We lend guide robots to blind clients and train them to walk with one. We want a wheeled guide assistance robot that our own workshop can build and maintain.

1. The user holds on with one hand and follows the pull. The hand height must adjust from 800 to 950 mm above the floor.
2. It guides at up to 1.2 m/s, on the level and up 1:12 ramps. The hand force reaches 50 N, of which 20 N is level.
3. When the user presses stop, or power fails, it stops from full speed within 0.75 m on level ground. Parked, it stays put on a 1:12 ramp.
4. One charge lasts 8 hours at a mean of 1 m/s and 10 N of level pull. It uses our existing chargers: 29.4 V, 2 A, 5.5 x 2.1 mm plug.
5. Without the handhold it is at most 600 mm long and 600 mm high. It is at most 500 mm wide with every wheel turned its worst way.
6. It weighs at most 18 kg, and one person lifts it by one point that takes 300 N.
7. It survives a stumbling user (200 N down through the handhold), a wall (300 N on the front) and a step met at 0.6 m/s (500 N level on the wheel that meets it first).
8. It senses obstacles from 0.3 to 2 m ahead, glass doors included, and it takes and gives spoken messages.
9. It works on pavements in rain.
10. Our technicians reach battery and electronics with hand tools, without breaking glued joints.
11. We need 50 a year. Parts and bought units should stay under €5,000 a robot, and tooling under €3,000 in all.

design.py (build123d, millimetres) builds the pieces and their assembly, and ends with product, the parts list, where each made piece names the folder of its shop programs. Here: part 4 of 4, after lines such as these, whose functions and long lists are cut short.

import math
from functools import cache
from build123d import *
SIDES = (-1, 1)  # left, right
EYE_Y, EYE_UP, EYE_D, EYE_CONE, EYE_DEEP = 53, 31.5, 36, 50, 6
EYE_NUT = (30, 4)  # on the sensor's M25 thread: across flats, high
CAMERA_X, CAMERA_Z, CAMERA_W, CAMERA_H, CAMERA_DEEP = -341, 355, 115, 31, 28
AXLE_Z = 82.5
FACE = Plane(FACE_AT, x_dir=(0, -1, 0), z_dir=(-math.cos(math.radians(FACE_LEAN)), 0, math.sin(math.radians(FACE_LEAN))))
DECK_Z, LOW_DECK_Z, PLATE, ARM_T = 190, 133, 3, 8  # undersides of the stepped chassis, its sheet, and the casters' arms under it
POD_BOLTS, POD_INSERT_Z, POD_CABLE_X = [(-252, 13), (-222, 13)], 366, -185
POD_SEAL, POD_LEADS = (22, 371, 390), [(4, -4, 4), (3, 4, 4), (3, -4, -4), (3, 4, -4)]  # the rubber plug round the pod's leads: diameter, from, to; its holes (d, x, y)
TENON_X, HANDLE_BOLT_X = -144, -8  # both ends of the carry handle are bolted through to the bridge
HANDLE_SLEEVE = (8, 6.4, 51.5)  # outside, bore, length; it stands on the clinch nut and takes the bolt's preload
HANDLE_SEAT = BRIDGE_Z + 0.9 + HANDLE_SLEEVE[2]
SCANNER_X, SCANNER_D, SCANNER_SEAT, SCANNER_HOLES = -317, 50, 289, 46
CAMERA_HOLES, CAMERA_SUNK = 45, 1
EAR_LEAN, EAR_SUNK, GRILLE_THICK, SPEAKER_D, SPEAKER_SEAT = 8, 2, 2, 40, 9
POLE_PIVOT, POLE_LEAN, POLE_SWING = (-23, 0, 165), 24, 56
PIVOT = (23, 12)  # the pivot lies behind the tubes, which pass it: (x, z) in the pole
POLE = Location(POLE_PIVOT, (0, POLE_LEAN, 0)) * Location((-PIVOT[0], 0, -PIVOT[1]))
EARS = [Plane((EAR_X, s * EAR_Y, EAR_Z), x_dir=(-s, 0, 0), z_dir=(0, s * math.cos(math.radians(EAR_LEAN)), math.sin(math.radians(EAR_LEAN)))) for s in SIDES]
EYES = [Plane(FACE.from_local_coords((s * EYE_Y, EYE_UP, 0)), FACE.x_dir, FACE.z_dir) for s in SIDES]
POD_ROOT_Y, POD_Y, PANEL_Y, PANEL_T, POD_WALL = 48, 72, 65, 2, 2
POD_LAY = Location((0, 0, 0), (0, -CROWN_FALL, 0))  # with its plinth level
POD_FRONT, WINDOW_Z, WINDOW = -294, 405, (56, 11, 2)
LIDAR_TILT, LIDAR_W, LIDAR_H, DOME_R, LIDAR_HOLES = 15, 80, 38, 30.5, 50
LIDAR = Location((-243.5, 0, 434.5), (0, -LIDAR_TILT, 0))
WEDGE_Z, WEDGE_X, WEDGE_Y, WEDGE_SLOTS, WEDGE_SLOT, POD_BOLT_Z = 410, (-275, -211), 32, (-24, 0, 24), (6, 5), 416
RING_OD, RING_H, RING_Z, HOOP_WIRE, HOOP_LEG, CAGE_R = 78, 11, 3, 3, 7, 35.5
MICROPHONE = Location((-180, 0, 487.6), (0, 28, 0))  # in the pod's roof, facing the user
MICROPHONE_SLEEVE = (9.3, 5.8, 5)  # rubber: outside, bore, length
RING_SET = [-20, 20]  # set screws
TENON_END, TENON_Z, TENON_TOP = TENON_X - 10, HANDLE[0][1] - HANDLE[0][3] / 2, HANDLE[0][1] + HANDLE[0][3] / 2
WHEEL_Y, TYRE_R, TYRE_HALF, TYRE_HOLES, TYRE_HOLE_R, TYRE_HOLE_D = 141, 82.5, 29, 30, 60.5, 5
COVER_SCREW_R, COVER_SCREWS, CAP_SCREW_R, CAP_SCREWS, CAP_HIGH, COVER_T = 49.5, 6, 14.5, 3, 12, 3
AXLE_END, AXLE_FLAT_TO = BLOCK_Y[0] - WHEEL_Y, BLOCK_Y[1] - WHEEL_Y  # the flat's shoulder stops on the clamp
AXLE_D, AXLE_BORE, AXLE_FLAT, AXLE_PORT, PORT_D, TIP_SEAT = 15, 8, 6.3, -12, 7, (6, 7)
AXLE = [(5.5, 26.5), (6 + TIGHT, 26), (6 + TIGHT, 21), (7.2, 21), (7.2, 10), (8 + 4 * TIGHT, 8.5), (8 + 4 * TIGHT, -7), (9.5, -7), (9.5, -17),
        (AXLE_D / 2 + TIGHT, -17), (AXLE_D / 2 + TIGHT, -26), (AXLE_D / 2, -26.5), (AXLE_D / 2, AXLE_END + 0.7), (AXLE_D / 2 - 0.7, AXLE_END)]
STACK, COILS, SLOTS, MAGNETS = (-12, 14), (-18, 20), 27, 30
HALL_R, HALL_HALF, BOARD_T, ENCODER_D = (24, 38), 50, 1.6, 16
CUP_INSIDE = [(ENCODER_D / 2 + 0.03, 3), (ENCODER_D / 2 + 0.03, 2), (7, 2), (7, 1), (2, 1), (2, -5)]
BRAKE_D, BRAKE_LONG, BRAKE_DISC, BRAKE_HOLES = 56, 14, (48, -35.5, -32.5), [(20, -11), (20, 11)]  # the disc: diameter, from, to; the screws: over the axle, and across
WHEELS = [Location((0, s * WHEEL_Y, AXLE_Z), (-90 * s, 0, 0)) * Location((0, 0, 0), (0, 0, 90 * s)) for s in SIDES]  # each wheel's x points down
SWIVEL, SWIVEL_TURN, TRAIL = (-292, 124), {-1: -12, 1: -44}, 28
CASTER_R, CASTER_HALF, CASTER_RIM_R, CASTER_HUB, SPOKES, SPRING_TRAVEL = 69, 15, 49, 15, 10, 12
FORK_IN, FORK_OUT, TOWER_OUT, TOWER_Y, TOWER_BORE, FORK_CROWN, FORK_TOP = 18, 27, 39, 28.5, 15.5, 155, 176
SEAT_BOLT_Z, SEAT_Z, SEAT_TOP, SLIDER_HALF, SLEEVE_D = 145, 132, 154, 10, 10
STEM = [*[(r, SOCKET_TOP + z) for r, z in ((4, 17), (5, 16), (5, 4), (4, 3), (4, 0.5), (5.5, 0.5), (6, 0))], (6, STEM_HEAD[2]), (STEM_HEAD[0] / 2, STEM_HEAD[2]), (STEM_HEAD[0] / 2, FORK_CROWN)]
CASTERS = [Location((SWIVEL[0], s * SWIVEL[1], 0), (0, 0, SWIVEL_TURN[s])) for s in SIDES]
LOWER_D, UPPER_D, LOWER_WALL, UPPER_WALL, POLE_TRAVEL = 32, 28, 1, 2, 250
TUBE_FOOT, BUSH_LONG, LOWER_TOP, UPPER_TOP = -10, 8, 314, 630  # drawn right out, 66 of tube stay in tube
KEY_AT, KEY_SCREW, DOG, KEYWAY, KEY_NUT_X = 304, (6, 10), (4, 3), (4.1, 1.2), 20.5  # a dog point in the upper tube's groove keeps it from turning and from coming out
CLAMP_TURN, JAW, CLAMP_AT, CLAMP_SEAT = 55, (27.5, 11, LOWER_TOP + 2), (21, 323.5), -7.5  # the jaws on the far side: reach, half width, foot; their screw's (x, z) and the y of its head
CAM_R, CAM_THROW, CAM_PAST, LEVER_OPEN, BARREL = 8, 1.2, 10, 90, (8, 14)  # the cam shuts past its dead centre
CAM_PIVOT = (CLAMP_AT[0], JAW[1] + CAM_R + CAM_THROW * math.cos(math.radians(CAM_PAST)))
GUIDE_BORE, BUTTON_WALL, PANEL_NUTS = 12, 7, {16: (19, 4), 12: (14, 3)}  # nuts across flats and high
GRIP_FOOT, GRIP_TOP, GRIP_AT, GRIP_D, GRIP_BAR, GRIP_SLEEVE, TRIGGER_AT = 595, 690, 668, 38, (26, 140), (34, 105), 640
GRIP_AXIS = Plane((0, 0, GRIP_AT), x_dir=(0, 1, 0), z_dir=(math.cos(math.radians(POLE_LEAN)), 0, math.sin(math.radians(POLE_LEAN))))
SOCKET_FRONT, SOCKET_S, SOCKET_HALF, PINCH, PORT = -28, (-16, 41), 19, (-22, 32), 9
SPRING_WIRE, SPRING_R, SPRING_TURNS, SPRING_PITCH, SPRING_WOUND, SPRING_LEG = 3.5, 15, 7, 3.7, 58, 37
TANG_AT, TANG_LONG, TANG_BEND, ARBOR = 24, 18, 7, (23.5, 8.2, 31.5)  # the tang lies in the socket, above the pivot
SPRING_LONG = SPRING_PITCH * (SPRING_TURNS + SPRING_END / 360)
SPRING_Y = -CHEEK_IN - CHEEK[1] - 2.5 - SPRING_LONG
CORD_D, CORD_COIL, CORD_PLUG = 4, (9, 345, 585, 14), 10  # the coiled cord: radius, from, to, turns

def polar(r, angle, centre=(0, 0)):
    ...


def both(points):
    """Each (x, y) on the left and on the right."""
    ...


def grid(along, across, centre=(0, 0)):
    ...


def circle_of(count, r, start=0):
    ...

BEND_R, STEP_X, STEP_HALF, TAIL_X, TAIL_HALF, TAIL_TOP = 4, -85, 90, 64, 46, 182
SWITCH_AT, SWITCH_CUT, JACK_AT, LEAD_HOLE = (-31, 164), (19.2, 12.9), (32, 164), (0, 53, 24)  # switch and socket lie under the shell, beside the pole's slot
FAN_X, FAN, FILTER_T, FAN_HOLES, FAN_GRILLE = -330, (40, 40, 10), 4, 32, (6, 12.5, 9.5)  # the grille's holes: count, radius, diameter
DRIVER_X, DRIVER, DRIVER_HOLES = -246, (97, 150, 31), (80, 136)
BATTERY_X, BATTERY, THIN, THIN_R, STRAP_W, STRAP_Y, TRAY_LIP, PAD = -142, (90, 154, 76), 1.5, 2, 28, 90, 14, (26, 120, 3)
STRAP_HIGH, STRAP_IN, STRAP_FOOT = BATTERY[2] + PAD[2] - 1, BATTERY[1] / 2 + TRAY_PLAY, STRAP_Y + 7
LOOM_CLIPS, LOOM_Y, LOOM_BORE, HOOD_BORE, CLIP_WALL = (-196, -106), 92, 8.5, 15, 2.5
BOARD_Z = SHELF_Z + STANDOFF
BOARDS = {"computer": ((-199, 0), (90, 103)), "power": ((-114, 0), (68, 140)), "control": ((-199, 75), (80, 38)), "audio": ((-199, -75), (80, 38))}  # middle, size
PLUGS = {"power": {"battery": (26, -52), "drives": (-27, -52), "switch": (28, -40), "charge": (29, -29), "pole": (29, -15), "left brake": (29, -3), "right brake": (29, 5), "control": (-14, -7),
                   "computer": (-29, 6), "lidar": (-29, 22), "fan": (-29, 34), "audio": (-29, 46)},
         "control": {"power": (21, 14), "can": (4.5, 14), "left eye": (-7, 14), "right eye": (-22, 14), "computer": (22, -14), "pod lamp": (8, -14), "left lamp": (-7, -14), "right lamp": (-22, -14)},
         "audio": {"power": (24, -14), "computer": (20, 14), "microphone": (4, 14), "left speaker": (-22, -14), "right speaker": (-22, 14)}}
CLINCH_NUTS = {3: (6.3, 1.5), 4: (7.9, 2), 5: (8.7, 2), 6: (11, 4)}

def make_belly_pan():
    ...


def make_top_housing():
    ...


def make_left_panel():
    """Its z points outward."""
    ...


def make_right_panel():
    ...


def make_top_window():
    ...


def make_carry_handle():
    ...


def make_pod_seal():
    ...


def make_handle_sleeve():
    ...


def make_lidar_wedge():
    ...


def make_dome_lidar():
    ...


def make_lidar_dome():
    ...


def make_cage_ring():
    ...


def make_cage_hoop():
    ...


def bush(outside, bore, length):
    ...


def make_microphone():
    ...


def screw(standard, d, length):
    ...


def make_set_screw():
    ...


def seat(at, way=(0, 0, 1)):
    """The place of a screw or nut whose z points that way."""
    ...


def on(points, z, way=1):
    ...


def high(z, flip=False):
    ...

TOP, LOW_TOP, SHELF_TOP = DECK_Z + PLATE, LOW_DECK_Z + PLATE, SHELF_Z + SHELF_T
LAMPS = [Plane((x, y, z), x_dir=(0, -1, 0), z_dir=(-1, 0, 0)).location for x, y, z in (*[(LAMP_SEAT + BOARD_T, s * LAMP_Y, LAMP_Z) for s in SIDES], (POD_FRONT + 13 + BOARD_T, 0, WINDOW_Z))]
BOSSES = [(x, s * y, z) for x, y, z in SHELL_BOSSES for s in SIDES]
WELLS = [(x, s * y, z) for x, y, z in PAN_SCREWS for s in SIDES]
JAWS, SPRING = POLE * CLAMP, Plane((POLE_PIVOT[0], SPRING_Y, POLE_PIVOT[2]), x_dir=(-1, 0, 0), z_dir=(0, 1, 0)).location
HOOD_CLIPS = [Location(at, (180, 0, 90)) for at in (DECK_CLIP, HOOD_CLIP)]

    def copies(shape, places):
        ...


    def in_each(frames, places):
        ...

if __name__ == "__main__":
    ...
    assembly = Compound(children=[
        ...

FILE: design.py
        Location() * make_belly_pan(),  # Belly pan-1
        *copies(screw("ISO7380", 4, 10), [seat((x, y, z - 3), (0, 0, -1)) for x, y, z in WELLS]),  # Pan screw
        POD_LAY.inverse() * make_top_housing(),  # Top housing-1
        Plane.XZ.offset(PANEL_Y - PANEL_T).location * make_left_panel(),  # Left panel-1
        Plane.XZ.offset(PANEL_T - PANEL_Y).location * make_right_panel(),  # Right panel-1
        Plane((POD_FRONT + 2.5 + WINDOW[2], 0, WINDOW_Z), x_dir=(0, -1, 0), z_dir=(-1, 0, 0)).location * make_top_window(),  # Top window-1
        MICROPHONE * make_microphone(),  # Microphone-1
        MICROPHONE * high(-MICROPHONE_SLEEVE[2]) * bush(*MICROPHONE_SLEEVE),  # Microphone sleeve-1
        Location() * make_carry_handle(),  # Carry handle-1
        Location((POD_CABLE_X, 0, 0)) * make_pod_seal(),  # Pod seal-1
        *copies(bush(9, 4.3, 0.8), [*[seat(p, (0, 0, -1)) for p in BOSSES], seat((TENON_X, 0, TENON_TOP))]),  # Washer M4
        seat((TENON_X, 0, TENON_TOP + 0.8)) * screw("ISO4762", 4, 80),  # Tenon bolt-1
        seat((HANDLE_BOLT_X, 0, HANDLE_SEAT - HANDLE_SLEEVE[2])) * make_handle_sleeve(),  # Handle sleeve-1
        seat((HANDLE_BOLT_X, 0, HANDLE_SEAT)) * bush(12, 6.4, 1.6),  # Washer M6-1
        seat((HANDLE_BOLT_X, 0, HANDLE_SEAT + 1.6)) * screw("ISO4762", 6, 60),  # Handle bolt-1
        Location() * make_lidar_wedge(),  # Lidar wedge-1
        *copies(screw("ISO4762", 4, 50), on(both(POD_BOLTS), POD_BOLT_Z)),  # Pod bolt
        LIDAR * make_dome_lidar(),  # Dome lidar-1
        LIDAR * high(LIDAR_H + RING_Z + RING_H) * make_lidar_dome(),  # Lidar dome-1
        *copies(screw("ISO4762", 3, 40), in_each([LIDAR], on(grid(LIDAR_HOLES, LIDAR_HOLES), LIDAR_H - 4))),  # Lidar screw
        LIDAR * high(LIDAR_H + RING_Z) * make_cage_ring(),  # Cage ring-1
        *copies(make_cage_hoop(), [LIDAR * Location((0, 0, LIDAR_H + RING_Z + RING_H - HOOP_LEG + HOOP_WIRE * k), (0, 0, 45 + 90 * k)) for k in (0, 1)]),  # Cage hoop
        *copies(make_set_screw(), [LIDAR * seat((*polar(DOME_R + 8, a), LIDAR_H + RING_Z + RING_H / 2), (*polar(1, a), 0)) for a in RING_SET]),  # Ring screw
    ])

    def n(name, *numbers):
        return [f"{name}-{k}" for k in numbers or (1,)]

    def run(name, first, last):
        return n(name, *range(first, last + 1))

    def each(names, k, count=1):
        """The copies of these pieces that belong to the k-th of two like units."""
        return [copy for name in names for copy in run(name, count * (k - 1) + 1, count * k)]

    def put(what, way=None, travel=60):
        return {"put": what, "from": list(way), "travel": travel} if way is not None else {"put": what}

    def group(name, steps, way, travel):
        return [{"group": name, "steps": steps}, put(["@" + name], way, travel)]

    def point(frame, *p):
        return (frame * Location(p)).position

    def towards(frame, *way):
        return point(frame, *way) - frame.position

    def made(name, material, finish):
        return {name: {"folder": name.lower().replace(" ", "_"), "material": material, "finish": finish}}

    def unit(name, finish, material, grams, **more):
        return {"bought": name, "finish": finish, "material": material, "grams": grams, **more}

    def tapped(d, pitch, start, end, male=False):
        return {"male": male, "d": d, "pitch": pitch, "from": start, "to": end}

    SILVER, COAL, BLACK, ALU, SHEET, POM = "#c3c7ce paint", "#17181b paint", "#1c1d20 plastic", "aluminium 6061-T6", "aluminium 5052-H32", "acetal (POM)"
    SEGMENTS = ["Face shell", "Back shell", "Left shoulder", "Right shoulder", "Left haunch", "Right haunch", "Tail shell"]
    pieces = {}
    for material, finish, names in [
            ("ASA", SILVER, ["Carry handle", "Bumper end"]), ("resin", SILVER, [*SEGMENTS, "Top housing", "Left panel", "Right panel", "Ear grille"]), ("PETG", "#d6d8d6 paint", ["Belly pan"]),
            ("PETG", "#6b6e74 paint", ["Bumper grip"]), ("ASA", BLACK, ["Caster fork", "Caster rim", "Pole collar", "Clamp lever", "Grip"]), ("acrylic", "#e4e0ff plastic", ["Diffuser"]), ("acrylic", "clear", ["Top window"]),
            (SHEET, "aluminium", ["Chassis", "Upper deck", "Bridge", "Battery tray", "Battery strap", "Bumper core", "Axle clamp", "Caster arm", "Speaker ring"]), ("foam", "black foam", ["Battery pad"]),
            (ALU, "aluminium", ["Axle block", "Stator carrier", "Front post", "Rear post", "Upper post", "Pole clevis", "Lidar wedge", "Cage ring", "Caster socket", "Stem spacer", "Handle sleeve"]),
            (ALU, "black anodised", ["Hub", "Hub cover", "Hub cap", "Encoder cup", "Crown sleeve", "Pole socket", "Lower tube", "Upper tube"]),
            ("stainless steel 303", "stainless steel", ["Axle", "Stem ring", "Wheel spacer", "Axle sleeve"]), ("stainless steel 304", "stainless steel", ["Cage hoop"]),
            ("alloy steel 42CrMo4", "zinc steel", ["Caster stem"]), ("spring steel", COAL, ["Caster spring", "Pole spring"]), (POM, BLACK, ["Spring seat", "Spring slider", "Pivot bush", "Spring arbor", "Guide bush"]),
            ("FR4", "green plastic", ["Power board", "Control board", "Audio board", "Hall board", "Encoder board"]), ("FR4", "white plastic", ["Lamp board"])]:
        for name in names:
            pieces |= made(name, material, finish)
    # Screws in metal get medium threadlocker, and the encoder's magnet is magnetised across its diameter
    for standard, names in {
            "ISO7380 M4x10": ["Chassis screw", "Post screw", "Shell screw", "Pan screw", "Arm screw", "Core screw"], "ISO7380 M4x16": ["Strap screw"], "ISO7380 M4x20": ["Front post screw"], "ISO7380 M3x6": ["Board screw"],
            "ISO7380 M3x20": ["Fan screw"], "ISO7380 M5x16": ["Seat screw"], "ISO7380 M8x90": ["Axle bolt"], "ISO4762 M5x12": ["Block screw", "Clevis screw"], "ISO4762 M5x20": ["Clamp screw"], "ISO4762 M5x35": ["Pinch screw"],
            "ISO4762 M3x14": ["Cap screw", "Collar screw"], "ISO4762 M3x40": ["Lidar screw"], "ISO4762 M4x10": ["Brake screw"], "ISO4762 M4x16": ["Socket screw"], "ISO4762 M4x30": ["Clamp bolt"], "ISO4762 M4x50": ["Pod bolt"],
            "ISO4762 M4x80": ["Tenon bolt"], "ISO4762 M6x60": ["Handle bolt"], "ISO4762 M8x100": ["Pivot bolt"], "ISO10642 M3x8": ["Cover screw"], "ISO4026 M3x8": ["Ring screw"], "ISO4032 M3": ["Collar nut"], "ISO4035 M6": ["Key nut"],
            "ISO7089 M4": ["Washer M4"], "ORING 21x1": ["Cap O-ring"], "ORING 50x2": ["Scanner O-ring"], "TAPPING 2.9x9.5": ["Scanner screw", "Lamp screw", "Grip screw", "Speaker screw"], "TAPPING 2.9x16": ["Flange screw", "Bumper screw"],
            "ISO7040 M8": ["Locknut M8"], "ISO7040 M10": ["Stem nut"], "ISO4035 M8x1": ["Socket nut"], "ISO7089 M8": ["Washer M8"], "ISO7089 M6": ["Washer M6"], "ISO2338 3x6": ["Guide pin"], "ISO2338 3x10": ["Shell dowel"],
            **{f"CLINCH M{d}": [f"Clinch nut M{d}"] for d in CLINCH_NUTS}, "STANDOFF M3x8": ["Standoff"], "ORING 82x1.5": ["Cover O-ring"], "MAGNET 6x2.5": ["Encoder magnet"], "JACK 5.5x2.1": ["Charge socket"],
            **{f"BEARING {size}": [f"{where} bearing inner", f"{where} bearing outer"] for size, where in ((6801, "Hub"), (6002, "Cover"), (6001, "Swivel"), (608, "Wheel"))}}.items():
        pieces |= {name: {"bought": standard} for name in names}
    for name, finish in (("Axle bolt", "zinc steel"), ("Seat screw", "zinc steel"), ("Cap screw", "blackened steel")):
        pieces[name]["finish"] = finish
    BRAKE = "spring-applied brake 56 x 14, enclosed, 1.3 N m, 24 V 6 W to open and 1.5 W to stay open"
    STATOR, COMPUTER, DOME = "wound stator 77 x 26, 27 slots, for a 24 V 150 W brushless hub motor", "embedded computer 12 V 20 W with heat sink and fan", "dome lidar 360 x 59 deg, 12 V 6.5 W"
    pieces |= {
        "Stator core": unit(STATOR, "steel", "electrical steel M270-35A", 370), "Stator winding": unit(STATOR, "copper", "copper", 260),
        "Magnet ring": unit("rotor ring 86 x 37.5 with 30 magnets, for a 24 V 150 W brushless hub motor", "steel", "mild steel S235", 290),
        "Drive tyre": unit("solid honeycomb tyre 165 x 58", "black rubber", "rubber NR", 720), "Caster tyre": unit("solid tyre 138 x 30", "black rubber", "rubber NR", 190),
        "Shaft seal": unit("radial shaft seal 15 x 24 x 5", "black rubber", "rubber NBR", 3), "Grommet": unit("grommet 24 x 20 for 3 mm sheet", "black rubber", "rubber EPDM", 2),
        "Brake body": unit(BRAKE, "zinc steel", "mild steel S235", 180, threads=[tapped(4, 0.7, [-x, y, AXLE_FLAT_TO], [-x, y, AXLE_FLAT_TO + 7]) for x, y in BRAKE_HOLES]), "Brake disc": unit(BRAKE, "steel", "mild steel S235", 15),
        "Battery": unit("lithium battery pack 25.2 V 20 Ah (7S4P 21700, 5 Ah cells) with protection board and thermistor", "blue plastic", "PVC", 2300),
        "Motor driver": unit("dual brushless servo driver 24 V, 2 x 15 A, CAN", COAL, ALU, 400),
        "Computer": unit(COMPUTER, "green plastic", "FR4", 100), "Computer cooler": unit(COMPUTER, COAL, ALU, 80), "Fan": unit("fan 40 x 10, 12 V 1 W", BLACK, "PBT-GF30", 15),
        "Dome lidar": unit(DOME, "#c9ccd0 paint", "aluminium A380", 290), "Lidar dome": unit(DOME, "#0b1c33 plastic", "PC", 30),
        "Planar lidar": unit("planar lidar 50 mm, 5 V 1.5 W", "white plastic", "PC", 60), "Eye sensor": unit("ultrasonic range sensor 36 mm with M25 x 1.5 thread and a gasket under its flange, 5 V 0.1 W", BLACK, "ABS", 20, threads=[tapped(25, 1.5, [0, 0, -4], [0, 0, -22], True)]),
        "Eye nut": unit("panel nut M25 x 1.5", BLACK, "PA6", 1.3, threads=[tapped(25, 1.5, [0, 0, 0], [0, 0, EYE_NUT[1]])]),
        "Speaker gasket": unit("self-adhesive foam gasket 40 x 36 x 1", "black foam", "foam", 0.05), "Microphone sleeve": unit("rubber sleeve for a 6 mm microphone in a 9 mm hole", "black rubber", "rubber EPDM", 0.3),
        "Depth camera": unit("stereo depth camera, USB 5 V 3 W", "#0c0e18 plastic", ALU, 110, threads=[tapped(3, 0.5, [s * CAMERA_HOLES / 2, 0, -CAMERA_DEEP], [s * CAMERA_HOLES / 2, 0, 7 - CAMERA_DEEP]) for s in SIDES]),
        "Speaker": unit("speaker 40 mm, 4 ohm 3 W", BLACK, "steel DC01", 25), "Microphone": unit("waterproof electret microphone 6 x 5, IP67, 2 V", BLACK, "aluminium 1050-H14", 1),
        "Stop button": unit("latching stop button M16, metal body, IP65, two normally closed contacts, 30 V 3 A", "red paint", "stainless steel 304", 24, threads=[tapped(16, 1, [0, 0, 0], [0, 0, -12], True)]),
        "Grip switch": unit("push button switch M12, IP65, 30 V 1 A", "stainless steel", "stainless steel 304", 8, threads=[tapped(12, 1, [0, 0, 0], [0, 0, -12], True)]),
        **{name: unit(f"panel nut M{d} x 1", "stainless steel", "stainless steel 304", grams, threads=[tapped(d, 1, [0, 0, 0], [0, 0, PANEL_NUTS[d][1]])]) for name, d, grams in (("Button nut", 16, 3.5), ("Switch nut", 12, 1.3))},
        "Port sleeve": unit("silicone sleeving 7 x 0.4", "white rubber", "silicone", 0.05), "Axle liner": unit("silicone sleeving 8 x 0.4", "white rubber", "silicone", 0.5),
        "Loom clip": unit("self-adhesive cable clip for 8 mm", BLACK, "PA6", 1), "Hood clip": unit("self-adhesive cable clip for 15 mm", BLACK, "PA6", 2),
        "Cord bush": unit("strain relief bush 9 x 4", "black rubber", "rubber EPDM", 1), "Cord plug": unit("rubber stopper 24 with a 4 mm hole", "black rubber", "rubber EPDM", 6),
        "Main switch": unit("sealed rocker switch 21 x 15, IP65, 30 V 6 A", BLACK, "PA6", 5), "Fan filter": unit("felt air filter in a frame 40 x 4", BLACK, "ABS", 4),
        "Pod seal": unit("slit multi-cable sealing insert for a 22 hole", "black rubber", "rubber EPDM", 8), "Pole buffer": unit("clip-on rubber edge trim for 3 mm sheet, 30 long", "black rubber", "rubber EPDM", 2),
        "Slot buffer": unit("self-adhesive buffer strip of cellular polyurethane 3 x 17 x 40", "black rubber", "rubber PU", 1.2),
        "Insert M4": unit("bond-in threaded insert M4 x 6", "brass", "brass C360", 0.4, threads=[tapped(4, 0.7, [0, 0, 0], [0, 0, -6])]),
        "Camera screw": unit("knurled thumb screw DIN 653 M3 x 8", "stainless steel", "stainless steel 303", 2.7, threads=[tapped(3, 0.5, [0, 0, 0], [0, 0, -8], True)]),
        "Key screw": unit("set screw with dog point ISO 4028 M6 x 10", "stainless steel", "stainless steel 304", 1.5, threads=[tapped(6, 1, [0, 0, KEY_SCREW[1] - DOG[1]], [0, 0, 0], True)]),
        "Barrel nut": unit("barrel nut M4, 8 x 14", "zinc steel", "mild steel S235", 5, threads=[tapped(4, 0.7, [0, -BARREL[0] / 2, 0], [0, BARREL[0] / 2, 0])]),
        "Grip sleeve": unit("foam grip 26 x 34 x 105", "black foam", "foam", 10)}
    pieces["Caster stem"]["threads"] = [tapped(10, 1.5, [0, 0, STEM[0][1]], [0, 0, STEM[2][1]], True)]

    ALONG, FRONTWARD, ABOVE, BELOW = towards(POLE, 0, 0, 1), towards(POLE, -1, 0, 0), (0, 0, 1), (0, 0, -1)
    bodies, joints, stops, springs, drives, order = {"frame": n("Chassis")}, [], [], [], [], [put(n("Chassis"))]
    joins = [[c, "Chassis-1", "press"] for c in run("Clinch nut M4", 1, 6) + run("Clinch nut M3", 1, 4) + run("Clinch nut M5", 1, 4)]
    joins += [[c, "Bridge-1", "press"] for c in n("Clinch nut M4", 7) + n("Clinch nut M6")] + [[c, "Upper deck-1", "press"] for c in run("Standoff", 1, 16)]
    order += [put(run("Clinch nut M4", 1, 4) + run("Clinch nut M3", 1, 4) + run("Clinch nut M5", 1, 4), BELOW, 10), put(n("Clinch nut M4", 5, 6), ABOVE, 10), put(n("Grommet") + n("Pole buffer"), ABOVE, 12),
              put(n("Main switch") + n("Charge socket"), (1, 0, 0), 25), put(n("Socket nut"), (-1, 0, 0), 15), put(n("Caster arm", 1, 2), BELOW, 20), put(n("Arm screw", 1, 2), ABOVE, 20),
              put(n("Front post", 1, 2) + n("Rear post", 1, 2) + n("Loom clip", 1, 2), ABOVE, 20), put(n("Front post screw", 1, 2) + n("Post screw", 1, 2), BELOW, 80)]
    for k, s, side in ((1, -1, "left"), (2, 1, "right")):
        out, inward, caster = (0, s, 0), (0, -s, 0), CASTERS[k - 1]
        across = towards(caster, 0, 1, 0)
        one = lambda *names: each(names, k)
        two = lambda *names: each(names, k, 2)
        bodies[f"{side} wheel"] = one("Hub", "Magnet ring", "Hub bearing outer", "Hub cover", "Cover bearing outer", "Shaft seal", "Cover O-ring", "Hub cap", "Cap O-ring", "Encoder magnet", "Drive tyre", "Brake disc") + each(["Cover screw"], k, COVER_SCREWS) + each(["Cap screw"], k, CAP_SCREWS)
        bodies[f"{side} fork"] = one("Caster fork", "Caster stem", "Crown sleeve", "Stem spacer", "Stem ring", "Stem nut") + two("Swivel bearing inner", "Spring seat", "Seat screw", "Caster spring")
        bodies[f"{side} caster axle"] = one("Axle bolt", "Locknut M8", "Wheel spacer") + two("Spring slider", "Axle sleeve", "Washer M8", "Wheel bearing inner")
        bodies[f"{side} caster wheel"] = one("Caster rim", "Caster tyre") + two("Wheel bearing outer")
        joins += [[*one(a, b), how] for a, b, how in (
            ("Port sleeve", "Axle", "press"), ("Axle liner", "Axle", "press"), ("Stator carrier", "Axle", "press"), ("Stator core", "Stator carrier", "press"), ("Hall board", "Stator winding", "glue"),
            ("Encoder cup", "Axle", "press"), ("Encoder board", "Encoder cup", "glue"), ("Magnet ring", "Hub", "glue"),
            ("Hub bearing outer", "Hub", "press"), ("Hub bearing inner", "Axle", "press"), ("Cover bearing outer", "Hub cover", "press"), ("Cover bearing inner", "Axle", "press"), ("Shaft seal", "Hub cover", "press"),
            ("Encoder magnet", "Hub cap", "glue"), ("Drive tyre", "Hub", "press"), ("Caster tyre", "Caster rim", "press"), ("Crown sleeve", "Caster fork", "glue"))]
        joins += [[c, *one("Caster socket"), "press"] for c in two("Swivel bearing outer")] + [[c, *one("Caster rim"), "press"] for c in two("Wheel bearing outer")]
        axle = point(caster, TRAIL, 0, CASTER_R)
        joints += [{"name": f"{side} drive", "type": "hinge", "on": "frame", "moves": f"{side} wheel", "at": WHEELS[k - 1].position, "axis": [0, -1, 0]},
                   {"name": f"{side} swivel", "type": "hinge", "on": "frame", "moves": f"{side} fork", "at": point(caster, 0, 0, DECK_Z), "axis": [0, 0, 1]},
                   {"name": f"{side} suspension", "type": "slide", "on": f"{side} fork", "moves": f"{side} caster axle", "at": axle, "axis": [0, 0, 1], "range": [0, SPRING_TRAVEL]},
                   {"name": f"{side} caster", "type": "hinge", "on": f"{side} caster axle", "moves": f"{side} caster wheel", "at": axle, "axis": -across}]
        stops += [{"joint": f"{side} suspension", "at": at, "between": [two("Axle sleeve")[0], *one("Caster fork")]} for at in (0, SPRING_TRAVEL)]
        springs += [{"copy": c, "from": [f"{side} fork", point(caster, TRAIL, y * TOWER_Y, SEAT_Z)], "to": [f"{side} caster axle", point(caster, TRAIL, y * TOWER_Y, CASTER_R + SLIDER_HALF)]} for c, y in zip(two("Caster spring"), SIDES)]
        drives.append({"joint": f"{side} drive", "by": one("Stator core", "Magnet ring"), "rated": 3, "peak": 8, "speed": 1050, "brake": True})
        order += group(f"{side} motor", [  # the hub goes over the stator in a guide, against the magnets' pull
            put(one("Axle")), put(one("Port sleeve"), BELOW, 10), put(one("Axle liner"), inward, 50), put(one("Stator carrier"), out, 45), put(one("Stator core", "Stator winding"), out, 55), put(one("Hall board"), inward, 60),
            *group(f"{side} hub", [put(one("Hub")), put(one("Hub bearing inner", "Hub bearing outer"), inward), put(one("Magnet ring"), inward)], out, 65),
            *group(f"{side} cover", [put(one("Hub cover")), put(one("Cover bearing inner", "Cover bearing outer"), out, 15), put(one("Shaft seal"), inward, 10), put(one("Cover O-ring"), out, 15)], inward, 60),
            put(each(["Cover screw"], k, COVER_SCREWS), inward, 15), put(one("Encoder cup"), out, 10), put(one("Encoder board"), out, 10),
            *group(f"{side} cap", [put(one("Hub cap")), put(one("Encoder magnet"), inward, 15), put(one("Cap O-ring"), inward, 5)], out, 15),
            put(each(["Cap screw"], k, CAP_SCREWS), out, 25), put(one("Drive tyre"), out, 75), put(one("Brake body", "Brake disc"), inward, 45),
            put(one("Axle block"), inward, 30), put(two("Brake screw"), inward, 30), put(one("Axle clamp"), BELOW, 20), put(each(["Clamp screw"], k, 4), BELOW, 25)], BELOW, 120)
        order += [put(each(["Block screw"], k, 4), ABOVE, 20)]
        rings = lambda where, j: n(f"{where} bearing inner", j) + n(f"{where} bearing outer", j)
        order += group(f"{side} socket", [put(one("Caster socket")), put(rings("Swivel", 2 * k - 1), BELOW, 15), put(one("Stem spacer"), ABOVE, 40), put(rings("Swivel", 2 * k), ABOVE, 15)], ABOVE, 30)
        order += [put(each(["Socket screw"], k, 4), ABOVE, 20)]
        order += group(f"{side} caster", [
            put(one("Caster fork")), put(one("Crown sleeve"), ABOVE, 25), put(one("Caster stem"), BELOW, 200), put(two("Spring seat"), BELOW, 110),
            *[put([c], across * y, 25) for c, y in zip(two("Seat screw"), SIDES)], put(two("Caster spring"), BELOW, 90), put(two("Spring slider"), BELOW, 35),
            *group(f"{side} caster wheel", [put(one("Caster rim")), put(one("Caster tyre"), across, 35), put(rings("Wheel", 2 * k - 1), -across, 15), put(one("Wheel spacer"), across, 30), put(rings("Wheel", 2 * k), across, 15)], BELOW, 100),
            *[put([c], across * y, 30) for name in ("Axle sleeve", "Washer M8") for c, y in zip(two(name), SIDES)], put(one("Axle bolt"), -across, 100), put(one("Locknut M8"), across, 20)], BELOW, 75)
        order += [put(one("Stem ring"), ABOVE, 25), put(one("Stem nut"), ABOVE, 20)]

    bodies |= {"pole": ["Pole socket-1", "Pivot bush-1", "Pivot bush-2", "Pinch screw-1", "Cord bush-1", "Lower tube-1", "Pole collar-1", "Collar screw-1", "Collar nut-1", "Key screw-1", "Key nut-1", "Clamp bolt-1", "Barrel nut-1"],
               "lever": ["Clamp lever-1"],
               "upper pole": ["Upper tube-1", "Guide bush-1", "Guide pin-1", "Cord plug-1", "Grip-1", "Grip screw-1", "Grip screw-2", "Grip sleeve-1", "Stop button-1", "Grip switch-1", "Button nut-1", "Switch nut-1"]}
    joints += [{"name": "pole pitch", "type": "hinge", "on": "frame", "moves": "pole", "at": POLE_PIVOT, "axis": [0, 1, 0], "range": [0, POLE_SWING]},
               {"name": "pole clamp", "type": "hinge", "on": "pole", "moves": "lever", "at": point(JAWS, *CAM_PIVOT, CLAMP_AT[1]), "axis": -ALONG, "range": [0, LEVER_OPEN], "holds_by": ["Clamp lever-1", "Pole collar-1"]},
               {"name": "pole extension", "type": "slide", "on": "pole", "moves": "upper pole", "at": point(POLE, 0, 0, LOWER_TOP), "axis": ALONG, "range": [0, POLE_TRAVEL], "after": {"pole clamp": LEVER_OPEN}, "holds_by": ["Pole collar-1", "Upper tube-1"]}]
    stops += [{"joint": joint, "at": at, "between": between} for joint, at, *between in (
        ("pole pitch", 0, "Pole socket-1", "Pole clevis-1"), ("pole pitch", POLE_SWING, "Lower tube-1", "Pole buffer-1"), ("pole clamp", 0, "Clamp lever-1", "Pole collar-1"), ("pole clamp", LEVER_OPEN, "Clamp lever-1", "Clamp bolt-1"),
        ("pole pitch", 0, "Lower tube-1", "Slot buffer-1"), ("pole extension", 0, "Guide bush-1", "Pole socket-1"), ("pole extension", POLE_TRAVEL, "Upper tube-1", "Key screw-1"))]
    springs.append({"copy": "Pole spring-1", "from": ["frame", point(SPRING, SPRING_R, -SPRING_LEG, 0)], "to": ["pole", point(POLE, PIVOT[0], SPRING_Y + SPRING_LONG + TANG_LONG, PIVOT[1] + TANG_AT)]})
    joins += [["Lower tube-1", "Pole socket-1", "clamp"], ["Lower tube-1", "Pole collar-1", "clamp"], ["Pole buffer-1", "Chassis-1", "clamp"], ["Main switch-1", "Chassis-1", "snap"]]
    for guests, host in ((n("Pivot bush", 1, 2) + n("Cord bush"), "Pole socket"), (n("Cord plug") + n("Guide pin"), "Upper tube"), (n("Pod seal") + n("Microphone sleeve"), "Top housing"), (n("Microphone"), "Microphone sleeve")):
        joins += [[guest, f"{host}-1", "press"] for guest in guests]
    for host, guests in {"Chassis": n("Loom clip", 1, 2), "Upper deck": n("Hood clip"), "Grip": n("Grip sleeve"), "Battery": n("Battery pad"), "Cage ring": n("Cage hoop", 1, 2),
                         "Face shell": n("Diffuser") + n("Hood clip", 2) + n("Insert M4", 1, 2, 9, 10), "Tail shell": run("Shell dowel", 1, 4) + n("Slot buffer"),
                         "Back shell": n("Face shell") + n("Tail shell") + n("Insert M4", 11, 12) + n("Shell dowel", 13, 14),
                         **{f"{side} shoulder": n("Face shell") + n("Back shell") + n("Insert M4", 2 + k) + n("Shell dowel", 6 + k, 10 + k) + each(["Ear grille"], k) for k, side in ((1, "Left"), (2, "Right"))},
                         **{f"{side} haunch": n(f"{side} shoulder") + n("Back shell") + n("Tail shell") + n("Insert M4", 4 + k, 6 + k) + n("Shell dowel", 4 + k, 8 + k) for k, side in ((1, "Left"), (2, "Right"))},
                         "Top housing": n("Left panel") + n("Right panel") + n("Top window")}.items():
        joins += [[guest, f"{host}-1", "glue"] for guest in guests]
    joins += [[f"Speaker gasket-{k}", f"Speaker-{k}", "glue"] for k in (1, 2)]

    # The order lists pieces only: the motors' leads are laid before the pan goes on and the pole's cord before the upper tube; the shell's loom is plugged with the shell held 250 up
    LEFT, RIGHT, SKYWARD = (0, -1, 0), (0, 1, 0), towards(LIDAR, 0, 0, 1)
    order += group("pole foot", [
        put(n("Pole clevis")), *group("pole socket", [put(n("Pole socket")), put(n("Pivot bush", 1), LEFT, 15), put(n("Pivot bush", 2), RIGHT, 15), put(n("Cord bush"), -ALONG, 15), put(n("Lower tube"), ALONG, 60), put(n("Pinch screw"), LEFT, 45)], ABOVE, 50),
        put(n("Pivot bolt"), RIGHT, 105), put(n("Spring arbor"), LEFT, 50), put(n("Pole spring"), LEFT, 65), put(n("Washer M8", 5), LEFT, 20), put(n("Locknut M8", 3), LEFT, 20)], ABOVE, 70)
    order += [put(run("Clevis screw", 1, 4), ABOVE, 20), put(n("Battery tray") + n("Motor driver") + n("Fan filter"), ABOVE, 40), put(n("Fan"), ABOVE, 20), put(run("Chassis screw", 1, 4) + run("Fan screw", 1, 4), ABOVE, 25)]
    order += group("deck", [put(n("Upper deck")), put(run("Standoff", 1, 16), BELOW, 15), put(run("Upper post", 1, 4), ABOVE, 10), put(run("Post screw", 3, 6), BELOW, 15), put(n("Hood clip"), BELOW, 10), put(n("Computer") + n("Computer cooler"), ABOVE, 65),
                            put(n("Power board") + n("Control board") + n("Audio board"), ABOVE, 65), put(run("Board screw", 1, 16), ABOVE, 15)], ABOVE, 30)
    order += [put(run("Post screw", 7, 10), ABOVE, 15), *group("bridge", [put(n("Bridge")), put(n("Clinch nut M4", 7) + n("Clinch nut M6"), BELOW, 10)], ABOVE, 20), put(run("Post screw", 11, 14), ABOVE, 15)]
    order += group("pack", [put(n("Battery")), put(n("Battery pad"), ABOVE, 10), put(n("Battery strap"), ABOVE, 90)], LEFT, 230) + [put(n("Strap screw", 1, 2), ABOVE, 25)]
    order += group("bumper", [put(n("Bumper core")), put(n("Bumper grip"), ABOVE, 35), put(n("Bumper end", 1, 2), ABOVE, 35), put(run("Bumper screw", 1, 5), BELOW, 45)], ABOVE, 45) + [put(run("Core screw", 1, 4), BELOW, 12)]
    order += group("shell", [
        put(n("Tail shell")), put(n("Shell dowel", 1, 3), LEFT, 12), put(n("Shell dowel", 2, 4), RIGHT, 12), put(n("Left haunch"), LEFT, 90), put(n("Right haunch"), RIGHT, 90),
        put(n("Shell dowel", 5, 6), (-1, 0, 0), 12), put(n("Left shoulder"), (-1, 0, 0), 30), put(n("Right shoulder"), (-1, 0, 0), 30), *[{"put": n("Flange screw", k, k + 2), "path": [[19, 0, 0], [0, -30 * s, 0], [0, 0, -200]]} for k, s in zip((1, 2), SIDES)],
        put(run("Shell dowel", 7, 10), ABOVE, 12), put(n("Back shell"), ABOVE, 40), put(run("Shell dowel", 11, 14), (-1, 0, 0), 12), put(n("Face shell"), (-1, 0, 0), 180),
        put(run("Insert M4", 1, 8), BELOW, 70), put(run("Insert M4", 9, 12), BELOW, 200), put(n("Slot buffer"), -FRONTWARD, 40), {"put": n("Hood clip", 2), "path": [[0, 0, -10], [60, 0, 0], [0, 0, -240]]},
        put(n("Eye sensor", 1, 2), FACE.z_dir, 40), put(n("Eye nut", 1, 2), -FACE.z_dir, 30), put(n("Depth camera"), (-1, 0, 0), 40), {"put": n("Camera screw", 1, 2), "path": [[50, 0, 0], [0, 0, -220]]}, put(n("Diffuser"), (-1, 0, 0), 100),
        put(n("Scanner O-ring"), BELOW, 10), put(n("Planar lidar"), BELOW, 60), put(run("Scanner screw", 1, 4), BELOW, 20), put(n("Lamp board", 1, 2), (1, 0, 0), 20), put(run("Lamp screw", 1, 4), (1, 0, 0), 20),
        *[step for k, ear in zip((1, 2), EARS) for step in (put(n("Ear grille", k), ear.z_dir, 20), *group(f"speaker {k}", [put(n("Speaker", k)), put(n("Speaker gasket", k), ear.z_dir, 10)], -ear.z_dir, 20),
                                                            put(n("Speaker ring", k), -ear.z_dir, 20), put(each(["Speaker screw"], k, 2), -ear.z_dir, 20))],
        *group("pod", [put(n("Top housing")), put(n("Top window"), (-1, 0, 0), 15), {"put": n("Lamp board", 3), "path": [[8, 0, 0], [0, 0, 100]]}, {"put": n("Lamp screw", 5, 6), "path": [[12, 0, 0], [0, 0, 100]]},
                       put(n("Microphone sleeve"), towards(MICROPHONE, 0, 0, 1), 15), put(n("Microphone"), towards(MICROPHONE, 0, 0, 1), 15),
                       put(n("Left panel"), LEFT, 20), put(n("Right panel"), RIGHT, 20), put(n("Carry handle"), (1, 0, 0), 50)], ABOVE, 130),
        put(n("Lidar wedge"), SKYWARD, 100), put(run("Pod bolt", 1, 4), ABOVE, 150), put(n("Dome lidar") + n("Lidar dome"), SKYWARD, 60), put(run("Lidar screw", 1, 4), SKYWARD, 70), put(n("Pod seal"), BELOW, 30)], ABOVE, 360)
    order += [put(run("Washer M4", 1, 8), BELOW, 200), put(run("Shell screw", 1, 8), BELOW, 200), put(n("Belly pan"), BELOW, 150), put(run("Pan screw", 1, 4), BELOW, 40)]
    order += [put(n("Handle sleeve"), ABOVE, 85), put(n("Washer M6"), ABOVE, 30), put(n("Handle bolt"), ABOVE, 85), put(n("Washer M4", 9), ABOVE, 60), put(n("Tenon bolt"), ABOVE, 140)]
    order += group("cage", [put(n("Cage ring")), put(n("Cage hoop", 1), SKYWARD, 15), put(n("Cage hoop", 2), SKYWARD, 50), *[put(n("Ring screw", k), towards(LIDAR, *polar(1, a), 0), 12) for k, a in zip((1, 2), RING_SET)]], SKYWARD, 50)
    order += group("upper tube", [put(n("Upper tube")), put(n("Guide bush"), -ALONG, 30), put(n("Guide pin"), -FRONTWARD, 15), put(n("Cord plug"), ALONG, 20)], ALONG, 340)
    order += group("collar", [put(n("Pole collar")), {"put": n("Key nut"), "path": [FRONTWARD * 19, ALONG * 40]}, put(n("Collar nut"), RIGHT, 20), put(n("Collar screw"), LEFT, 25),
                              *group("lever", [put(n("Clamp lever")), put(n("Barrel nut"), ALONG, 20)], ALONG, 45), put(n("Clamp bolt"), towards(JAWS, 0, -1, 0), 40)], ALONG, 350) + [put(n("Key screw"), -FRONTWARD, 15)]
    order += group("grip", [put(n("Grip")), put(n("Grip sleeve"), towards(POLE * GRIP_AXIS.location, 0, 0, 1), 115), put(n("Button nut"), -ALONG, 100), put(n("Stop button"), ALONG, 40),
                            {"put": n("Switch nut"), "path": [FRONTWARD * 10, ALONG * -65]}, put(n("Grip switch"), -FRONTWARD, 25)], ALONG, 50) + [put(n("Grip screw", 1), LEFT, 15), put(n("Grip screw", 2), RIGHT, 15)]

    def plug(name, socket):
        """The way into a socket on the upper deck, from its contacts up."""
        (x, y), (u, v) = BOARDS[name][0], PLUGS[name][socket]
        return [(x + u, y + v, BOARD_Z + BOARD_T + dz) for dz in (1, 12)]

    def lead(d, colour, *points, on_bodies=()):
        p = [Vector(q) for q in points]
        ways = [(p[1] - p[0]).normalized(), *[((b - a).normalized() + (c - b).normalized()).normalized() for a, b, c in zip(p, p[1:], p[2:])], (p[-1] - p[-2]).normalized()]
        return {"d": d, "finish": f"{colour} rubber", "through": [list(stop) for stop in zip(["frame"] * (len(p) - len(on_bodies)) + list(on_bodies), p, ways)]}

    def wires(colours, across, *points):
        """Single wires side by side, which part at their terminals."""
        pitches = [2, *[1.4] * (len(points) - 2), 3]
        return [lead(1.3, colour, *[Vector(p) + Vector(across) * pitch * (k - (len(colours) - 1) / 2) for p, pitch in zip(points, pitches)]) for k, colour in enumerate(colours)]

    def strand(path, u, v):
        """The way of one lead in a loom, at (u, v) from its middle."""
        p, across, out = [Vector(q) for q in path], Vector(1, 0, 0), []
        for before, here, after in zip([p[0], *p], p, [*p[1:], p[-1]]):
            way = (after - before).normalized()
            across = (across - way * across.dot(way)).normalized()
            out.append(here + across * u + way.cross(across) * v)
        return out

    # Rails: pack 25.2 V, 15 A fuse; its minus is tied to the frame at one screw of the power board. Charger: 29.4 V 2 A, from the socket through a diode and the 4 A fuse.
    # Drives: 25.2 V 12 A through two relays in series, which close once 22 ohm have charged the driver. Stop loop: 2 A fuse, six cores up the pole; one contact of the stop button
    # opens the plus of the first relay, the other the minus of the second, and either one drops both brakes (25.2 V 0.5 A), as do the controller's enable, the main switch and a flat pack.
    # Once the brakes are open, the controller pulses the enable, which holds them and the relays' 18 V coils at a mean of 12 V.
    # The controller reads both contacts and both relays, and stops too when its tilt sensor feels a knock.
    # 12 V 3 A: computer (it feeds the camera and the planar lidar by USB), dome lidar, fan. 5 V 3 A: control board (eyes, lamps, grip switch), audio board (speakers, microphone).
    # Motors: three phases of 10 A peak and one sensor lead (Hall board, encoder) each, from the driver through grommet and axle. The driver takes its orders from the control board by CAN.
    # On the power and control boards, plugs are alike only where their pins are: VH 2 main switch, XH 2 the 12 V outlets, XH 3 charger, XH 4 the audio board's 5 V,
    # PH 2 brakes, PH 3 lamps, PH 4 eyes, PH 5 serial, PH 6 pole, PH 9 control, ZH 3 CAN.
    # All leads of shell and pod run in one loom, whose loop in the nose lets the shell rise 300; the pod's leads hang in a drip loop ahead of their seal.
    # The motors' leads are potted where they leave the axles
    coil_r, coil_from, coil_to, turns = CORD_COIL
    COIL = [(*polar(coil_r, 180 + 90 * k), coil_from + (coil_to - coil_from) * k / (4 * turns)) for k in range(4 * turns + 1)]
    CORD_FOOT = [(0, 0, z) for z in (SOCKET_S[0], TUBE_FOOT, 40, 320)]
    CORD_HEAD = [(x, 0, z) for x, z in ((0, 600), (0, UPPER_TOP - 14), (0, UPPER_TOP - 1), (-4, TRIGGER_AT + 4), (-2, GRIP_TOP - 29))]
    cables, PACK_BACK, CX, GROMMET_Y, LOOM_Z = [], BATTERY_X + BATTERY[0] / 2, BOARDS["computer"][0][0], LEAD_HOLE[1], TOP + CLIP_WALL + LOOM_BORE / 2

    for s, wheel, side in zip(SIDES, WHEELS, ("left", "right")):
        for j, (colour, u, v) in enumerate((("yellow", -1.4, -1.4), ("green", -1.4, 1.4), ("blue", 1.4, 1.4), ("black", 1.4, -1.4))):
            a, b = polar(2.7, 90 * j + 45 * (s > 0))
            terminal, y = DRIVER_X + 15 * s + 6 * j - 9, GROMMET_Y + 3 * s + v
            across = [(u, y - 6, 119), (u, 25, 116 + v), (u, -40, 116 - v), (u, -58 + v, 113 - v)] if s < 0 else [(u, 61 + v, 115)]
            end = [(u, s * (WHEEL_Y + AXLE_PORT - 7), AXLE_Z + v), (u, s * (WHEEL_Y + AXLE_PORT + v), AXLE_Z - 6), (u, s * (WHEEL_Y + AXLE_PORT + v - 2), AXLE_Z - 14), (u * 3, s * (WHEEL_Y + COILS[0] - (j == 3)), AXLE_Z - 24.5)]
            cables.append(lead(2, colour, (terminal, 70, 204), (terminal + 4, 78 + a, 205 + b), *[(-240, 79 + a, 204 + b)] * (s < 0), *[(x, LOOM_Y + a, LOOM_Z + b) for x in (-208, LOOM_CLIPS[0])], (BATTERY_X, STRAP_FOOT + 2 + a, LOOM_Z + b),
                               *[(x, LOOM_Y + a, LOOM_Z + b) for x in (LOOM_CLIPS[1] - 6, -96)], (-66, LOOM_Y + a, 192 + b), (-38, 76 + a, 178 + b), (-7 + u, y + 2, 158), (u, y, 140), (u, y, 129), *across,
                               (u, s * (64 + v), 102), (u, s * (64 + v), 91), (u, s * 73, AXLE_Z + v), (u, s * 100, AXLE_Z + v), *end))
        cables.append(lead(1.5, "grey", *[point(wheel, *p) for p in ((29, 0, -19.6), (27, 3, -21.5), (19, 3, -15.5), (7, 0, -12), (0, 0, -5), (0, 0, 10), (0, 0, AXLE[0][1] + CUP_INSIDE[1][1]))]))
        cables.append(lead(2.5, "brown", *plug("power", f"{side} brake"), (-76, 14 + 2 * s, 316), (-56, 38 + 2 * s, 296), (-48, 54 + 2 * s, 240), (-14, 56 + 2 * s, 190), *[(6, GROMMET_Y + 2 * s, z) for z in (150, 130)],
                           *([(12, 40, 119), (12, -20, 117), (13, -48, 118)] if s < 0 else []), (26, s * 66, 118), (27, s * 90, 115), (25, s * 99, 107), point(wheel, *polar(BRAKE_D / 2, 180 + 45 * s), AXLE_FLAT_TO + 3)))
    for colour, u in (("red", -2), ("black", 2)):
        cables += [lead(3, colour, *[(x, y + u, z) for x, y, z in (*plug("power", "battery"), (-78, -54, 314), (-58, -56, 298), (-58, -56, 268), (-80, -54, 252), (PACK_BACK, -54, 252))]),
                   lead(3, colour, *[(x, y + u, z) for x, y, z in plug("power", "drives")], *[(x, y, z + u) for x, y, z in ((-141, -66, 314), (-142, -88, 300), (-152, -99, 287), (-170, -99, 284), (-198, -99, 280), (-214, -92, 252), (-232, -74, 232))],
                        (DRIVER_X + 2 * u, -66, 222), (DRIVER_X + 2 * u, -65, 213))]
    cables += [
        lead(4, "black", *plug("power", "switch"), (-74, -39, 314), (-52, -40, 298), (-44, -44, 240), (-6, -46, 204), (24, -36, 170), (TAIL_X - 17, *SWITCH_AT)),
        lead(3, "black", *plug("power", "charge"), (-74, -20, 324), (-48, 22, 306), (-40, 42, 240), (-6, 44, 204), (26, 36, 170), (TAIL_X - 13, *JACK_AT)),
        lead(CORD_D, "black", *plug("power", "pole"), (-73, -12, 313), (-56, -6, 298), (-60, -2, 262), (-84, 0, 228), (-81, 0, 190), (-80, 0, 154), (-69, 0, 140), *[point(POLE, *p) for p in CORD_FOOT + COIL + CORD_HEAD],
             on_bodies=["pole"] * (len(CORD_FOOT) + 1) + ["upper pole"] * (len(COIL + CORD_HEAD) - 1)),
        lead(3, "black", *[point(POLE, *p) for p in ((2, 0, GRIP_TOP - 29), (0, 4, TRIGGER_AT + 11), (-2, 2, TRIGGER_AT + 2), (GRIP_D / 2 - 15, 0, TRIGGER_AT))], on_bodies=["upper pole"] * 4),
        lead(3, "red", *plug("power", "computer"), (-152, 2, 311), (CX + 38, -2, 304), (CX + 38, -2, 297)),
        *wires(("red", "black"), (0.7, 0.7, 0), *plug("power", "fan"), (-143, 52, 316), (-141, 80, 304), (-141, 86, 262), (-170, 86, 240), (-235, 66, 236), (-298, 44, 228), (-304, 22, 212), (FAN_X + FAN[0] / 2 - 0.5, 10, TOP + FILTER_T + 7)),
        lead(3, "red", *plug("power", "audio"), (-149, 30, 320), (-156, -50, 320), (-170, -82, 312), *plug("audio", "power")[::-1]),
        lead(4, "grey", *plug("power", "control"), (-130, 10, 318), (-140, 66, 320), (-165, 84, 316), *plug("control", "power")[::-1]),
        lead(2.5, "grey", *plug("control", "computer"), (-172, 48, 312), (CX + 38, 24, 308), (CX + 38, 18, 297)),
        lead(2.5, "grey", *plug("audio", "computer"), (-174, -48, 312), (CX + 38, -30, 308), (CX + 38, -23, 297)),
        lead(2.5, "purple", *plug("control", "can"), (-170, 89, 311), (-135, 88, 296), (-133, 88, 256), (-165, 89, 232), (-230, 79, 229), (-262, 77, 228), (-270, 68, 221), (-270, 65, 213))]

    # The shell's loom: over the deck's edge, through its clip, once round in the nose, and up to the shell's clip
    (DX, DY, DZ), (HX, HY, HZ) = [point(clip, 0, 0, CLIP_WALL + HOOD_BORE / 2) for clip in HOOD_CLIPS]
    HOOD_LOOM = [(-270, 56, 292), (-269, 52, 274), (-256, 40, DZ - 1), (DX, DY + 8, DZ), (DX, DY - 8, DZ), (-256, -14, 265), *[(*polar(34, -a, (-294, 0)), 262 - a / 15) for a in range(45, 361, 45)],
                 (-262, -36, 242), (-268, -64, 256), (-270, -73, 284), (-262, -72, 318), (-266, -56, 348), (HX, HY - 28, HZ - 1), (HX, HY - 8, HZ), (HX, HY + 8, HZ)]
    FROM_CONTROL, FROM_AUDIO, DOWN_THE_NOSE = [(-236, 64, 310), (-258, 60, 308)], [(-232, -50, 314), (-246, -16, 314), (-263, 20, 314), (-267, 46, 306)], [(-272, 26, 357), (-265, 20, 334), (-265, 10, 302)]

    def into_pod(k, *on):
        """Under the back and up through a hole of the seal, then over and down into the drip loop."""
        _, x, y = POD_LEADS[k]
        return [(HX + 9, 28 + y / 2, 360), (-244, 34 + y / 2, 357 + x / 2), (-210, 20 + y / 2, 354 + x / 2), *[(POD_CABLE_X + x, y, z) for z in range(POD_SEAL[1] - 9, POD_SEAL[2] + 10, 9)],
                *[(POD_CABLE_X + x + y / 2, v, z) for v, z in ((12, 411), (22, 399), (33, 385), (44, 399), (38, 428))], *on]

    to_shell = [(4, "blue", [(CX - 44, 16, 296), (-256, 16, 297), (-268, 34, 302)], into_pod(0, point(LIDAR, 60, 24, 10), point(LIDAR, 50, 13, 12), point(LIDAR, LIDAR_W / 2, 12, 12))),
                (4, "black", [(CX - 44, -4, 296), (-256, -4, 297), (-268, 24, 302)], [(-281, 28, 361), (-296, 42, 356), (CAMERA_X + CAMERA_SUNK + CAMERA_DEEP, 42, CAMERA_Z)]),
                (3, "black", [(CX - 44, -22, 296), (-256, -21, 297), (-268, 14, 304)], [*DOWN_THE_NOSE, (-272, 3, 285), (SCANNER_X + SCANNER_D / 2 - 1, 0, 281)]),
                (3, "black", [*plug("power", "lidar"), (-156, 34, 318), (-200, 46, 320), *FROM_CONTROL], into_pod(1, point(LIDAR, 64, 14, 10), point(LIDAR, 52, 1, 12), point(LIDAR, LIDAR_W / 2, 0, 12))),
                (3, "white", [*plug("control", "pod lamp"), (-206, 58, 312), *FROM_CONTROL], into_pod(2)[:-2] + [(-204, 40, 394), (-240, 32, 400), (-260, 24, 401), (-268, 6, WINDOW_Z - 2), point(LAMPS[2], 0, 0, -1)]),
                (3, "grey", [*plug("audio", "microphone"), (-210, -56, 314), *FROM_AUDIO], into_pod(3, (POD_CABLE_X - 2, 8, 466), point(MICROPHONE, 0, 0, -5)))]
    for s, side, lamp, ear, eye in zip(SIDES, ("left", "right"), LAMPS, EARS, EYES[::-1]):
        to_shell += [(3, "white", [*plug("control", f"{side} lamp"), *FROM_CONTROL], [(-268, 28, 356), *([(-262, 52, 336)] if s > 0 else [(-264, 16, 336), (-263, -24, 326)]), (-262, s * 56, 316), point(lamp, 0, 0, -1)]),
                     (3, "red", [*plug("audio", f"{side} speaker"), *FROM_AUDIO], [(-264, 28, 358), *([(-236, 56, 348)] if s > 0 else [(-240, 8, 355), (-232, -30, 353), (-220, -58, 340)]),
                                                                                  *[point(ear.location, 0, 0, -SPEAKER_SEAT - z) for z in (27, 14)]]),
                     (2.5, "grey", [*plug("control", f"{side} eye"), (-228, 76, 311), *FROM_CONTROL], [*DOWN_THE_NOSE, (-278, s * 30, 282), (-310, s * 52, 254), *[point(eye.location, 0, 0, -EYE_DEEP - z) for z in (36, 26)]])]
    for (d, colour, start, end), place in zip(to_shell, circle_of(3, 2.2) + circle_of(9, 5.7), strict=True):
        cables.append(lead(d, colour, *start, *strand(HOOD_LOOM, *place), *end))

    product = {
        "name": "Wheeled guide robot", "yearly": 50, "pieces": pieces, "bodies": bodies, "joins": joins, "joints": joints, "stops": stops, "springs": springs, "drives": drives, "cables": cables, "order": order,
        "rolls": {"along": [-1, 0, 0], "wheels": [[f"{side} {joint}", f"{tyre}-{k}"] for joint, tyre in (("drive", "Drive tyre"), ("caster", "Caster tyre")) for k, side in ((1, "left"), (2, "right"))]},
        "carries": [{"on": ["Grip-1"], "newtons": 50, "way": ALONG}],  # the guiding pull runs along the free pole: 20 N of it are level
        "show": [{"move": {"pole clamp": LEVER_OPEN, "left swivel": -SWIVEL_TURN[-1], "right swivel": -SWIVEL_TURN[1]}, "seconds": 0.8}, {"move": {"pole extension": 200}, "seconds": 1}, {"move": {"pole clamp": 0}, "seconds": 0.5},
                 {"move": {"pole pitch": 20}, "seconds": 0.6}, {"light": True, "seconds": 0.3}, {"move": {"roll": 520}, "seconds": 3}],
        # Of the pack's 504 Wh, 450 are used: 38 W for the electronics and 18 W for a mean pull of 10 N at 1 m/s last 8 h, a steady 20 N at 1.2 m/s 6 h
        "spec": {"grams": 14000, "volts": 25.2, "watts": 56, "run_hours": 8,
                 "loads": [{"on": "Grip-1", "newtons": 200, "way": -ALONG}, {"on": "Carry handle-1", "newtons": 300, "way": ABOVE, "at": [-90, 0, TENON_Z]},  # a stumble; twice its weight
                           {"on": "Bumper grip-1", "newtons": 300, "way": [1, 0, 0]}, {"on": "Caster tyre-1", "newtons": 500, "way": [1, 0, 0]}]}}  # a wall; a step at 0.6 m/s
